We need a reversible bench rack for microtubes: one side up for 0.5 ml tubes, turned over for 1.5 and 2 ml. Lab staff keep two racks for this now and the wrong one is always to hand. It needs 96 places for either size, 8 by 12 to match their sample sheets, all usable at once, and a place should be quick to find on both sides. Keep it within 125 x 240 mm and 30 mm high, under 300 g empty. It must sit flat either way up and be easy to pick up by its ends when full; a full 2 ml tube weighs about 3 g.

The tubes are bought. The 0.5 ml is 30 mm long with a 10 mm rim; its barrel is 7.9 mm under the rim and 7.7 mm where the 14 mm cone starts. The larger ones are 39 to 40.6 mm long, with a 10.8 mm barrel and a 13 mm rim; the 1.5 ml tapers to a narrow tip, the 2 ml is nearly straight. All have hinged caps. Tubes should drop in and lift out under their own weight, lean no more than 3 degrees, and stand at least 5 mm out for the fingers. People shut caps with the tube in place, up to 50 N of thumb. Drips must stay off the bench. It sees -80 °C freezers, 121 °C autoclaves, 70% ethanol and bleach, and must rinse out and drain.

Plan on 50,000 a year. The maker is a plastics moulder: simple tooling with no slides, nobody to trim parts by hand, and no solid section over about 7 mm thick.

## Design

**1. What the rack has to bear**

The hardest push is a thumb closing a cap: 50 N down through the tube's tip into one well floor. Carrying is light. With 96 full 2 ml tubes the rack weighs 0.24 + 96 x 0.003 = 0.53 kg, or about 5 N. Heat, cold and tube fit matter more than strength.

**2. Two sets of wells in one thickness**

The obvious layout puts the two sets back to back. At the 30 mm height limit, with a 1.5 mm floor between them, each well would be about 14 mm deep. The cone of a 0.5 ml tube is 14 mm long, so its barrel would hardly enter the bore.

I shift one 8 by 12 grid by half a pitch both ways instead. Each small well then runs down between large ones, and both sets use nearly all of the 25 mm between the decks. All wells are blind, so they hold drips.

A spill on a bare deck could run over the edge, so each deck has a rim 1.5 mm high. The rack stands on the idle deck's rim, with no feet, and is 28 mm high. In a block 113 mm wide the large wells' lead-ins would come within 0.7 mm of one side. At 114 mm they leave 1.2 mm, enough for a rim 1 mm wide.

**3. Pitch: the rims set one way, the web the other**

Across the rack, 13 mm rims need more than 13 mm, so I take 13.2. Along it, the web between neighbouring bores decides. At 16 mm the axes of a small and a large well lie √(6.6² + 8²) = 10.37 mm apart. The two radii add up to 9.44 mm, which leaves 0.93 mm. At 15 mm the web would be only 0.55 mm.

A pitch of 13.5 x 17 would also fit the brief and give the caps more room. It adds 11.5 mm of length and about 40 g. I choose the denser grid and accept that tubes must be turned so that hinges and tabs point along the diagonal, where the wells lie 20.7 mm apart.

**4. Wells that hold a tube upright**

- **Small wells:** 8.1 mm bore, 22 mm deep, with a flat floor. The rim stands 30 - 22 = 8 mm above the deck. The barrel is guided over the top 7.5 mm with just under 0.3 mm of play, so it can lean 0.285/7.5, about 2.2 degrees.
- **Large wells:** 11.2 mm bore, 23.5 mm deep. The bottom 3.2 mm is a conical seat running down to a 2 mm flat. On a flat floor the narrow tip of a 1.5 ml tube could wander sideways; the seat brings it back to the middle.
- **Taper:** 0.5 degrees in every bore. In a large well 1 degree would close the bore to 10.5 mm at the seat, and a 10.8 mm barrel would jam. The two sets taper in opposite directions, so the 0.93 mm web stays even over the height they share.
- **Mouths:** a 0.5 mm lead-in at 45 degrees helps the tip find the hole.

**5. A border that is too thick when solid**

The shifted grids leave a wide border on two sides of each deck. On the large-well side it would be about 8.5 mm solid beside the right column and nearly 10 mm in front of the front row, over the moulder's limit. Separate coring pockets would look like extra tube places, so I open flutes from the sides of the large wells.

There are 31 flutes, 3.5 mm wide and 21 mm deep. Those in the right column and front row reach 11 mm from the well's axis. Along the left column, shorter ones of 7.5 mm thin the lumps between wells from about 6.9 to 6.5 mm over most of their height. A 10.8 mm barrel bridges the slot and gains only about 0.01 mm of sideways play. Each flute rinses and drains with its well.

**6. Ledges to lift by**

Finger recesses part-way up the ends would be undercuts and need slides. A ledge at each end needs none if the mould parts through it. The ledges project 7.5 mm and are 3 mm thick. Their undersides are 11 mm above the bench one way up and 14 mm the other, which is room for fingertips but not for whole fingers.

The parting line, at 12 mm, runs round the ledge's rim and not along the edges that fingers bear on. Roots are rounded 0.8 mm on both faces, since the rack is carried either way up. Strength does not set the thickness: the full 5 N on one ledge's tip gives 5 x 7.5 / (113 x 3²/6), about 0.2 MPa.

**7. Polypropylene**

Polypropylene takes steam at 121 °C, ethanol and bleach. Polystyrene and ABS soften below that temperature. Polycarbonate would weigh 262 cm³ x 1.2 = 314 g, over the limit; polypropylene comes to 262 x 0.905 = 237 g. It is coloured translucent orange.

**8. Finding a place**

Each deck has an arrow at its first well and a tick after every fourth row and column, sunk 0.3 mm. There are no letters or numbers, so users count up to four from a mark.

The ticks on the large-well deck are those of the small-well deck given half a turn. An arrow turned with them would make the columns count right to left there, so that one sample sheet could not match both decks and a tube could be taken from the wrong place. I put that arrow at the other end of its long side, between the first flute and the rim. The first well is then at the top left on both decks, though the column tick is at the foot of the large-well deck and not at its head.

**Making it**

- One injection moulding from a one-cavity, straight-pull tool. At a minute a shot, 50,000 take about 830 hours a year.
- The fixed half carries the 96 small pins and the hot tip. The moving half carries the 96 large pins with the flute ribs, and the piece shrinks onto these and stays there for ejection. All well pins are under 3 diameters long.
- Outer walls have 1 degree of draft, both ways from the parting line.
- An edge gate would need trimming and would have to fill the whole length from one end. The hot tip sits near the middle of the small-well deck, over a large well's floor. Its 10 mm dimple is 0.5 mm deep, and the gate mark is meant to end 0.3 mm below the deck.
- Bought parts: none in the rack. The tubes are the user's.

**Assembly and use**

1. Mould, cool and eject.
2. Check that the gate mark lies below the rim.
3. Rest the rack flat for 48 hours, then gauge wells and flatness, and pack.
4. The user drops tubes in from above, hinges on the diagonal. I lay out 32 small tubes this way, turned 30 degrees: three rows shut and one row open.

**Check against the brief**

- **96 places of each size, 8 by 12:** met.
- **All usable at once:** to be tested with bought tubes. Large rims are 0.2 mm apart when upright and can touch when they lean. Caps are meant to clear when turned to the diagonal, and one with a shut tube behind it opens to about 155 degrees, not flat.
- **Quick to find a place:** to be tested on both decks, as there is no lettering. Both count from the top left, so one sample sheet matches either.
- **125 x 240 x 30 mm:** met, at 114 x 214 x 28 over the ledges.
- **Under 300 g:** met, at about 237 g.
- **Flat either way up:** to be tested, as the moulding may warp as it cools and then rock on its rim. The gate mark would have to break off 0.3 + 1.5 = 1.8 mm too long to touch the bench.
- **Lifting by the ends when full:** strength met, at about 0.2 MPa in the ledge, where polypropylene yields at about 30 MPa. The grip is to be tested with gloves, as the gap under the ledge is only 11 mm with the small wells up.
- **Drop in and lift out:** met for 0.5 ml, with 7.97 - 7.7 = 0.27 mm of play where it is tightest. Not shown for the larger tubes, above all the 2 ml, since the large bore narrows to 10.85 mm at the seat. That is 0.05 mm over the barrel, with no tolerance taken off. The limits of bore and barrel must be worked out before the tool is cut, and the bore opened if they overlap; then it is to be tested.
- **Lean under 3 degrees:** 2.2 for 0.5 ml at the drawn sizes, but not shown with tolerances. The limit allows 7.5 x tan 3° = 0.39 mm of play, so bore and barrel together may add only 0.1 mm; the moulder must confirm that against the tubes' own spread. For the larger tubes I estimate 2 or less, to be tested.
- **5 mm out for the fingers:** met, at 8 mm, and at least 15 mm for large tubes.
- **50 N on a cap:** to be tested at the weakest floor. Small-well floors are 3 mm thick and large-well floors 1.5 mm, less 0.3 mm where a mark is sunk, and the rim holds them all 1.5 mm off the bench. The block spans that easily: where a cut across a 16 mm row meets both a large and a small well, 16 - 8.2 - 5.9 = 1.9 mm of it is solid, and if that had to carry the push from rim to rim alone, it would see (50 x 112/4) / (1.9 x 25²/6), about 7 MPa, a quarter of the yield. The weak places are the large wells over the gate and over the arrow, where the floor is 1.2 mm thick. Punching shear round the 2 mm flat is 50/(π x 2 x 1.2) = 6.6 MPa, which is low against about 17 MPa at yield in shear, but bending there is to be tested.
- **Drips:** met for what runs down a tube into its well, as long as the wells and the deck are emptied before the rack is turned over. Met too for a spill that spreads on a level deck: the large-well deck has about 10,000 mm² between its mouths, so 2 ml would lie 2,000/10,000 = 0.2 mm deep behind a 1.5 mm rim, even if none ran into a well. Water beads on polypropylene and can stand higher than the rim, so a spill right at the edge is to be tested.
- **Rinsing and draining:** met if the rack is stood face down on a wire shelf, one face after the other. If it is only tilted, a little water stays behind the rim. Flat on a bench, the rim shuts in what runs out of the mouths that face down.
- **-80 to 121 °C:** to be tested. Polypropylene is brittle in the freezer, so a dropped rack may crack or lose a piece of its rim, and it is soft in the autoclave, so it must go in flat and empty.
- **Ethanol and bleach:** met by the material.
- **No slides, nothing over 7 mm thick:** met. The thickest lumps are about 6.8 mm; they will sink a little and set the cooling time.
- **No trimming:** to be tested on the first shots, as it depends on the gate breaking below the rim.
- **50,000 a year:** met with one cavity. Even at two minutes a shot it takes 50,000 x 2/60, about 1,670 hours, and one shift works about 250 x 8 = 2,000 hours a year.

design.py (build123d, millimetres) builds the pieces and their assembly, and ends with product, the parts list, where each made piece names the folder of its shop programs. Its other words: bodies: what moves as one, the first standing still; joints: a tree, each at 0 in the pose drawn; stops: copies that meet at the end of a range; order: each copy with the way it comes from, and how far; show: about six seconds of the product at work; prop: only held or worked on; carries: the load of its use; yearly: how many are made in a year; spec: the ratings, loads, sizes and flows of such a product.

FILE: design.py
"""Reversible 96-place microtube rack: one polypropylene moulding, loaded with bought 0.5 ml tubes."""
from math import radians, tan

from build123d import *


# Block
WIDTH, LENGTH, HEIGHT = 114, 199, 28
# A low rim round each deck holds spills, and the rack stands on it; the large wells leave it less room
LIP_H, SMALL_LIP, LARGE_LIP = 1.5, 2, 1.2
DECK = HEIGHT - LIP_H  # the small-well deck; the large-well deck lies at LIP_H
CORNER_R, EDGE_R = 5, 0.5
PARTING, DRAFT = 12, 1  # the walls lean in both ways from the parting line
SEAM = 0.1  # step at the parting line, on the long sides
LEDGE_W, LEDGE_REACH, LEDGE_T = 113, 7.5, 3
LEDGE_Z = PARTING - 1  # the parting line runs round the ledges' rims, off the edges that fingers bear on
ROOT_R = 0.8  # above and below at the ledges' roots, since the rack is carried either way up
GATE_RING_D, GATE_D, GATE_SINK = 10, 5, 0.5
STUB_SINK = 0.3  # the hot tip's vestige ends this far under the deck

# Wells: two grids, half a pitch apart both ways, that share the block's thickness
COLUMNS, ROWS = 8, 12
PITCH_X, PITCH_Y = 13.2, 16
SMALL_D = 8.1  # standard tube 0.5 hole
LARGE_D = 11.2  # standard tube 1.5 hole and tube 2 hole
SMALL_DEPTH, FLOOR_R = 22, 1  # a 0.5 ml tube's rim stands 8 proud for the fingers
LARGE_DEPTH, SEAT_D, SEAT_SLOPE = 23.5, 2, 35  # a conical seat centres the tip and keeps the tube upright
WELL_DRAFT = 0.5
LEAD_IN = 0.5  # at 45 degrees
# Solid, the border would be 7 to 10 thick. The large wells beside it have an open flute that cores it out,
# is too narrow for a tube to lean into, and rinses and drains with its well
FLUTE_W, FLUTE_DEPTH, FLUTE_R = 3.5, 21, 0.8
LONG_FLUTE, SHORT_FLUTE = 11, 7.5  # reach from the well's axis

MARK_SINK, MARK_INSET, ARROW_R = 0.3, 4.5, 2
SMALL_ARROW, LARGE_ARROW = 6.5, 3.5  # insets from the back; on the large-well deck the arrow lies behind a flute
TICK_W, TICK_L, TICK_EVERY = 1, 4, 4

# Bought tubes, standard tube 0.5
TUBE_D, TUBE_L, RIM_D, RIM_T = 7.9, 30, 10, 1.2
SHOULDER_D, CONE_L, TIP_D, TUBE_WALL = 7.7, 14, 3, 0.7
BORE_D, BORE_LEAD = TUBE_D - 2 * TUBE_WALL, 0.4
CAP_T, SPOT_D, SPOT_SINK, RIDGE_W, RIDGE_H = 0.9, 4.5, 0.3, 0.8, 0.3
PLUG_D, PLUG_L, PLUG_WALL, NOSE_D = 6.3, 2.8, 0.5, 5.9
BEAD_AT, BEAD_W, BEAD_GRIP = 1.5, 0.4, 0.1  # the sealing bead is 0.1 over the bore
HINGE_AT, HINGE_T, STRAP_T = 7.5, 0.3, 0.6
STRAP_W, WINDOW_W, WINDOW_L = {"Blue": 4.5, "Yellow": 3}, {"Blue": 1.8, "Yellow": 0.8}, 1.4
TAB_REACH, TAB_ANGLE = {"Blue": 6.8, "Yellow": 6.2}, {"Blue": 50, "Yellow": 30}

# Loading
TUBE_ROWS = {"Blue": (9, 10, 11), "Yellow": (4,)}  # counted from the back
TUBE_TURN = 30  # hinges lie on the diagonal, so that the caps clear each other
FULL_SWING, CROWDED_SWING = 180, 155  # a cap opens flat, or until it lands on the shut tube behind it
CAP_OPEN = {"Blue": 0, "Yellow": FULL_SWING}
RIM_Z = DECK - SMALL_DEPTH + TUBE_L  # the tips stand on the well floors
LIFT = 35  # takes a tip clear of the neighbours' caps


def small_well(column, row):
    """Axis of a small well, counted from 1 at the back left. The two grids together are centred."""
    return Vector((column - COLUMNS / 2 - 0.25) * PITCH_X, (ROWS / 2 + 0.25 - row) * PITCH_Y)


def large_well(column, row):
    return small_well(column - 0.5, row - 0.5) + (0, 0, LIP_H)


PLACES = [(column, row) for row in range(1, ROWS + 1) for column in range(1, COLUMNS + 1)]
GATE_AT = small_well(4.5, 6.5)  # the gate lies on the floor of the large well nearest the middle


def bore(diameter, depth, seat=False):
    """The room of a drafted well with a lead-in and a flat floor or a conical seat; its mouth is on z = 0."""
    r = diameter / 2
    rise = (r - SEAT_D / 2) * tan(radians(SEAT_SLOPE)) if seat else 0
    foot = (r - (depth - rise - LEAD_IN) * tan(radians(WELL_DRAFT)), rise - depth)
    floor = [(SEAT_D / 2, -depth), foot] if seat else [foot]
    with BuildPart() as room:
        with BuildSketch(Plane.XZ) as section:
            Polygon((0, 0), (0, -depth), *floor, (r, -LEAD_IN), (r + LEAD_IN, 0), align=None)
            if not seat:
                fillet(section.vertices().group_by(Axis.Y)[0].sort_by(Axis.X)[-1], FLOOR_R)
        revolve(axis=Axis.Z)
    return room.part


def flute(reach):
    """The room of a drafted flute that runs from a large well's axis along +x; its mouth is on z = 0."""
    with BuildPart() as room:
        with BuildSketch():
            SlotOverall(reach, FLUTE_W, align=(Align.MIN, Align.CENTER))
        extrude(amount=FLUTE_DEPTH, taper=WELL_DRAFT)
        fillet(room.edges().group_by(Axis.Z)[-1], FLUTE_R)
    return room.part


def slab(width, length, bottom, top, seam=0):
    """A round-cornered slab with rounded edges, drafted up and down from the parting line."""
    with BuildPart() as body:
        for level, step in (bottom, 0), (top, seam):
            with BuildSketch(Plane.XY.offset(PARTING)):
                RectangleRounded(width, length, CORNER_R)
                Rectangle(width - 2 * step, length, mode=Mode.INTERSECT)
            extrude(amount=level - PARTING, taper=DRAFT)
        levels = body.edges().group_by(Axis.Z)
        fillet(levels[0] + levels[-1], EDGE_R)
    return body.part


def position_marks(arrow_y, arrow_turn):
    """An arrow at well A1, and a tick after every fourth row and column, as they lie on the small-well deck."""
    left, back = MARK_INSET - WIDTH / 2, LENGTH / 2 - MARK_INSET
    with BuildSketch() as marks:
        with Locations((left + ARROW_R, arrow_y)):
            RegularPolygon(ARROW_R, 3, rotation=arrow_turn)
        with Locations([(left, small_well(1, row + 0.5).Y) for row in range(TICK_EVERY, ROWS, TICK_EVERY)]):
            Rectangle(TICK_L, TICK_W)
        with Locations((small_well(TICK_EVERY + 0.5, 1).X, back)):
            Rectangle(TICK_W, TICK_L)
    return marks.sketch


def make_rack():
    from_below, to_front = (180, 0, 0), (0, 0, -90)
    with BuildPart() as rack:
        # Block, and the grip ledges: one slab that stands out at both ends
        add(slab(WIDTH, LENGTH, 0, HEIGHT, SEAM))
        add(slab(LEDGE_W, LENGTH + 2 * LEDGE_REACH, LEDGE_Z, LEDGE_Z + LEDGE_T))
        fillet(rack.edges(Select.NEW).filter_by(Axis.X), ROOT_R)
        # Both decks, sunk behind their rims
        for level, depth, lip in (HEIGHT, -LIP_H, SMALL_LIP), (0, LIP_H, LARGE_LIP):
            with BuildSketch(Plane.XY.offset(level)):
                RectangleRounded(WIDTH - 2 * lip, LENGTH - 2 * lip, CORNER_R - lip)
            extrude(amount=depth, taper=DRAFT, mode=Mode.SUBTRACT)
        # Small wells from above, large wells from below
        with Locations([small_well(*place) + (0, 0, DECK) for place in PLACES]):
            add(bore(SMALL_D, SMALL_DEPTH), mode=Mode.SUBTRACT)
        with Locations([large_well(*place) for place in PLACES]):
            add(bore(LARGE_D, LARGE_DEPTH, seat=True), rotation=from_below, mode=Mode.SUBTRACT)
        # Flutes in the front row, the right column and the left column of large wells
        with Locations([large_well(column, ROWS) for column in range(1, COLUMNS + 1)]):
            add(flute(LONG_FLUTE), rotation=to_front, mode=Mode.SUBTRACT)
        with Locations([large_well(COLUMNS, row) for row in range(1, ROWS + 1)]):
            add(flute(LONG_FLUTE), mode=Mode.SUBTRACT)
        with Locations([large_well(1, row) for row in range(1, ROWS)]):
            add(flute(SHORT_FLUTE), rotation=to_front, mode=Mode.SUBTRACT)
        # Position marks; the lower deck's wide borders lie opposite the upper deck's
        # and its arrow is at the back right, which is the top left once the rack is turned over
        marks = position_marks(LENGTH / 2 - SMALL_ARROW, -45)
        extrude(Pos(Z=DECK) * marks, -MARK_SINK, mode=Mode.SUBTRACT)
        marks = position_marks(LARGE_ARROW - LENGTH / 2, 45)
        extrude(Pos(Z=LIP_H) * Rot(Z=180) * marks, MARK_SINK, mode=Mode.SUBTRACT)
        # Gate dimple, with the vestige below the deck, so that the rack lies flat on this face too
        with BuildSketch(Plane.XY.offset(DECK)):
            with Locations(GATE_AT):
                Circle(GATE_RING_D / 2)
        extrude(amount=-GATE_SINK, mode=Mode.SUBTRACT)
        with BuildSketch(Plane.XY.offset(DECK - GATE_SINK)):
            with Locations(GATE_AT):
                Circle(GATE_D / 2)
        extrude(amount=GATE_SINK - STUB_SINK)
    return rack.part


def strap(kind):
    """The lower half of a tube's folded strap, from the rim out to the living hinge on +y."""
    with BuildPart() as half:
        with BuildSketch(Plane.YZ):
            SlotOverall(2 * HINGE_AT, 2 * CAP_T)
            SlotOverall(2 * (HINGE_AT - HINGE_T), 2 * (CAP_T - STRAP_T), mode=Mode.SUBTRACT)
            with Locations((TUBE_D / 2, 0)):
                Rectangle(HINGE_AT, CAP_T, align=(Align.MIN, Align.MAX), mode=Mode.INTERSECT)
        extrude(amount=STRAP_W[kind] / 2, both=True)
        # Window between the rim and the hinge
        with Locations((0, (RIM_D / 2 + HINGE_AT - HINGE_T) / 2)):
            Box(WINDOW_W[kind], WINDOW_L, 2 * RIM_T, mode=Mode.SUBTRACT)
    return half.part


def make_tube(kind):
    """Barrel, cone and rim; the origin is the middle of the mouth."""
    shoulder, inner_tip = CONE_L - TUBE_L, TUBE_WALL - TUBE_L
    with BuildPart() as tube:
        with BuildSketch(Plane.XZ) as section:
            Polygon((0, -TUBE_L), (TIP_D / 2, -TUBE_L), (SHOULDER_D / 2, shoulder), (TUBE_D / 2, -RIM_T),
                    (RIM_D / 2, -RIM_T), (RIM_D / 2, 0), (BORE_D / 2 + BORE_LEAD, 0), (BORE_D / 2, -BORE_LEAD),
                    (BORE_D / 2, -PLUG_L), (SHOULDER_D / 2 - TUBE_WALL, shoulder),
                    (TIP_D / 2 - TUBE_WALL, inner_tip), (0, inner_tip), align=None)
            fillet(section.vertices().group_by(Axis.Y)[0].sort_by(Axis.X)[-1], TIP_D / 3)
            fillet(section.vertices().group_by(Axis.X)[-1], RIM_T / 4)
        revolve(axis=Axis.Z)
        add(strap(kind))
    return tube.part


def make_cap(kind):
    """The tube's cap, shut, about the tube's origin."""
    bead, hollow = (BORE_D + BEAD_GRIP) / 2, PLUG_D / 2 - PLUG_WALL
    tab_arc = CenterArc((0, 0), TAB_REACH[kind] - RIDGE_W / 2, 270 - TAB_ANGLE[kind] / 2, TAB_ANGLE[kind])
    with BuildPart() as cap:
        add(strap(kind).mirror(Plane.XY))
        # Disc, drawn out into the thumb tab
        with BuildSketch():
            Circle(RIM_D / 2)
            SlotArc(tab_arc, RIDGE_W)
            make_hull()
        extrude(amount=CAP_T)
        if kind == "Blue":  # thumb ridge
            with BuildSketch(Plane.XY.offset(CAP_T)):
                SlotArc(tab_arc, RIDGE_W / 2)
            extrude(amount=RIDGE_H)
        # Hollow plug with its sealing bead and a tapered nose
        with BuildSketch(Plane.XZ):
            Polygon((hollow, 0), (hollow, -PLUG_L), (NOSE_D / 2, -PLUG_L), (bead, -BEAD_AT - BEAD_W / 2),
                    (bead, BEAD_W / 2 - BEAD_AT), (PLUG_D / 2, -BORE_LEAD), (PLUG_D / 2, 0), align=None)
        revolve(axis=Axis.Z)
        # Thin spot for a needle
        with Locations((0, 0, CAP_T)):
            Hole(SPOT_D / 2, SPOT_SINK)
    return cap.part


# Each tube's place, and the swing of its cap about the living hinge
SEATS = {kind: [Pos(small_well(column, row)) * Pos(Z=RIM_Z) * Rot(Z=TUBE_TURN) for column, row in PLACES if row in rows]
         for kind, rows in TUBE_ROWS.items()}
OPENED = Pos(Y=HINGE_AT) * Rot(X=-FULL_SWING) * Pos(Y=-HINGE_AT)

if __name__ == "__main__":
    rack = make_rack()
    blue_tube, blue_cap = make_tube("Blue"), make_cap("Blue")
    yellow_tube, yellow_cap = make_tube("Yellow"), make_cap("Yellow")
    assembly = Compound(children=[
        Location() * rack,  # Rack-1
        *[seat * blue_tube for seat in SEATS["Blue"]],  # Blue tube
        *[seat * blue_cap for seat in SEATS["Blue"]],  # Blue cap
        *[seat * yellow_tube for seat in SEATS["Yellow"]],  # Yellow tube
        *[seat * OPENED * yellow_cap for seat in SEATS["Yellow"]],  # Yellow cap
    ])


def point(place, *local):
    return [round(v, 3) for v in (place * Pos(*local)).position]


def tube_joints(kind, n, seat):
    """A tube lifts out of its well; its cap swings on the living hinge, and the plug keeps it shut."""
    tube, cap = f"{kind} tube {n}", f"{kind} cap {n}"
    swing = CROWDED_SWING if n > COLUMNS else FULL_SWING  # only the back row of a kind has room behind it
    return [{"name": tube, "type": "slide", "on": "rack", "moves": tube, "at": point(seat, 0, 0, 0),
             "axis": [0, 0, 1], "range": [0, LIFT], "loose": True},
            {"name": cap, "type": "hinge", "on": tube, "moves": cap, "at": point(seat, 0, HINGE_AT, 0),
             "axis": point(Rot(Z=TUBE_TURN), -1, 0, 0), "range": [-CAP_OPEN[kind], swing - CAP_OPEN[kind]],
             "holds_by": [f"{kind} cap-{n}", f"{kind} tube-{n}"]}]


TUBES = [(kind, n, seat) for kind in SEATS for n, seat in enumerate(SEATS[kind], 1)]
FINISH = {"Blue": "#9aa6dc translucent plastic", "Yellow": "#ecc444 translucent plastic"}
BLUE_1, YELLOW_1 = SEATS["Blue"][0], SEATS["Yellow"][0]
LEDGE_AT = [0, -(LENGTH + LEDGE_REACH) / 2, LEDGE_Z]
TUBE_N, RACK_N, LOADED_N, CLOSING_N = 0.005, 2.3, 2.5, 50  # three weights, and a thumb on a cap

product = {
    "name": "Reversible 96-place microtube rack",
    "yearly": 50000,
    "pieces": {
        "Rack": {"folder": "rack", "material": "PP", "finish": "#f96402 translucent plastic"},
        **{f"{kind} {part}": {"bought": f"0.5 ml snap-cap microtube, {kind.lower()}", "material": "PP medical",
                              "finish": FINISH[kind], "prop": True} for kind in SEATS for part in ("tube", "cap")},
    },
    "bodies": {"rack": ["Rack-1"],
               **{f"{kind} {part} {n}": [f"{kind} {part}-{n}"] for kind, n, _ in TUBES for part in ("tube", "cap")}},
    "joints": [joint for tube in TUBES for joint in tube_joints(*tube)],
    "stops": [{"joint": f"{kind} cap {n}", "at": CROWDED_SWING, "between": [f"{kind} cap-{n}", f"{kind} cap-{n - COLUMNS}"]}
              for kind, n, _ in TUBES if n > COLUMNS],
    "order": [{"put": ["Rack-1"]},
              *[{"put": [f"{kind} tube-{n}", f"{kind} cap-{n}"], "from": [0, 0, 1], "travel": LIFT} for kind, n, _ in TUBES]],
    "show": [{"move": {"Yellow cap 1": -FULL_SWING}, "seconds": 1},
             {"move": {"Yellow tube 1": LIFT, "Blue tube 4": LIFT}, "seconds": 1.5},
             {"move": {"Yellow tube 1": 0, "Blue tube 4": 0}, "seconds": 1.5},
             {"move": {"Yellow cap 1": 0, "Blue cap 4": FULL_SWING}, "seconds": 1},
             {"move": {"Blue cap 4": 0}, "seconds": 1}],
    "carries": [{"on": ["Rack-1"], "newtons": CLOSING_N}],  # a cap pressed shut in its well
    "spec": {
        "size": [WIDTH, LENGTH + 2 * LEDGE_REACH, None],
        "grams": 252,
        "mates": [["Rack-1", "tube 0.5 hole"], ["Rack-1", "tube 1.5 hole"], ["Rack-1", "tube 2 hole"]],
        # The sample touches only tubes and caps; the rack meets spills and cleaning
        "wetted": ["Rack-1", "Blue tube-1", "Blue cap-1", "Yellow tube-1", "Yellow cap-1"],
        "meets": ["water", "ethanol", "bleach", "autoclave"],
        "range_c": [-80, 121],
        "loads": [{"on": "Rack-1", "newtons": CLOSING_N, "way": [0, 0, -1], "at": point(YELLOW_1, 0, 0, -TUBE_L)}],
        "acts": [
            {"act": "lift and turn over", "mate": "bench", "grip": "Rack-1", "at": LEDGE_AT, "by": ["weight"],
             "from": 0, "to": 60, "curve": [[0, 0], [1, RACK_N], [60, RACK_N]], "source": "worked"},
            {"act": "tube into hole", "joint": "Yellow tube 1", "from": LIFT, "to": 0, "grip": "Yellow tube-1",
             "at": point(YELLOW_1, 0, 0, -RIM_T / 2), "hold": "Rack-1", "by": [["Yellow tube-1", "Rack-1"]],
             "curve": [[LIFT, -TUBE_N], [0, -TUBE_N]], "source": "worked"},
            {"act": "snap cap close", "joint": "Yellow cap 1", "from": 0, "to": -FULL_SWING, "grip": "Yellow cap-1",
             "at": point(YELLOW_1 * OPENED, 0, 0, CAP_T), "hold": "Yellow tube-1", "by": [["Yellow cap-1", "Yellow tube-1"]],
             "curve": [[0, 0], [-160, 0.5], [-168, 10], [-173, 30], [-180, 25]], "source": "worked"},
            {"act": "snap cap open", "joint": "Blue cap 1", "from": 0, "to": FULL_SWING, "grip": "Blue cap-1",
             "at": point(BLUE_1, 0, RIDGE_W - TAB_REACH["Blue"], 0), "hold": "Blue tube-1", "by": [["Blue cap-1", "Blue tube-1"]],
             "curve": [[0, 0], [1, 15], [7, 15], [14, 2], [20, 0.3], [180, 0.1]], "source": "worked"},
            {"act": "tube from hole", "joint": "Blue tube 1", "from": 0, "to": LIFT, "grip": "Blue tube-1",
             "at": point(BLUE_1, 0, 0, -RIM_T / 2), "hold": "Rack-1", "by": [["Blue tube-1", "Rack-1"]],
             "curve": [[0, TUBE_N], [LIFT, TUBE_N]], "source": "worked"},
            {"act": "tube from hole, rack turned over", "mate": "tube 1.5", "hold": "Rack-1", "by": ["weight"],
             "from": 0, "to": LARGE_DEPTH, "curve": [[0, 0.01], [LARGE_DEPTH, 0.01]], "source": "worked"},
            {"act": "lift", "mate": "bench", "grip": "Rack-1", "at": LEDGE_AT, "by": ["weight"],
             "from": 0, "to": 100, "curve": [[0, 0], [1, LOADED_N], [100, LOADED_N]], "source": "worked"},
        ],
    },
}
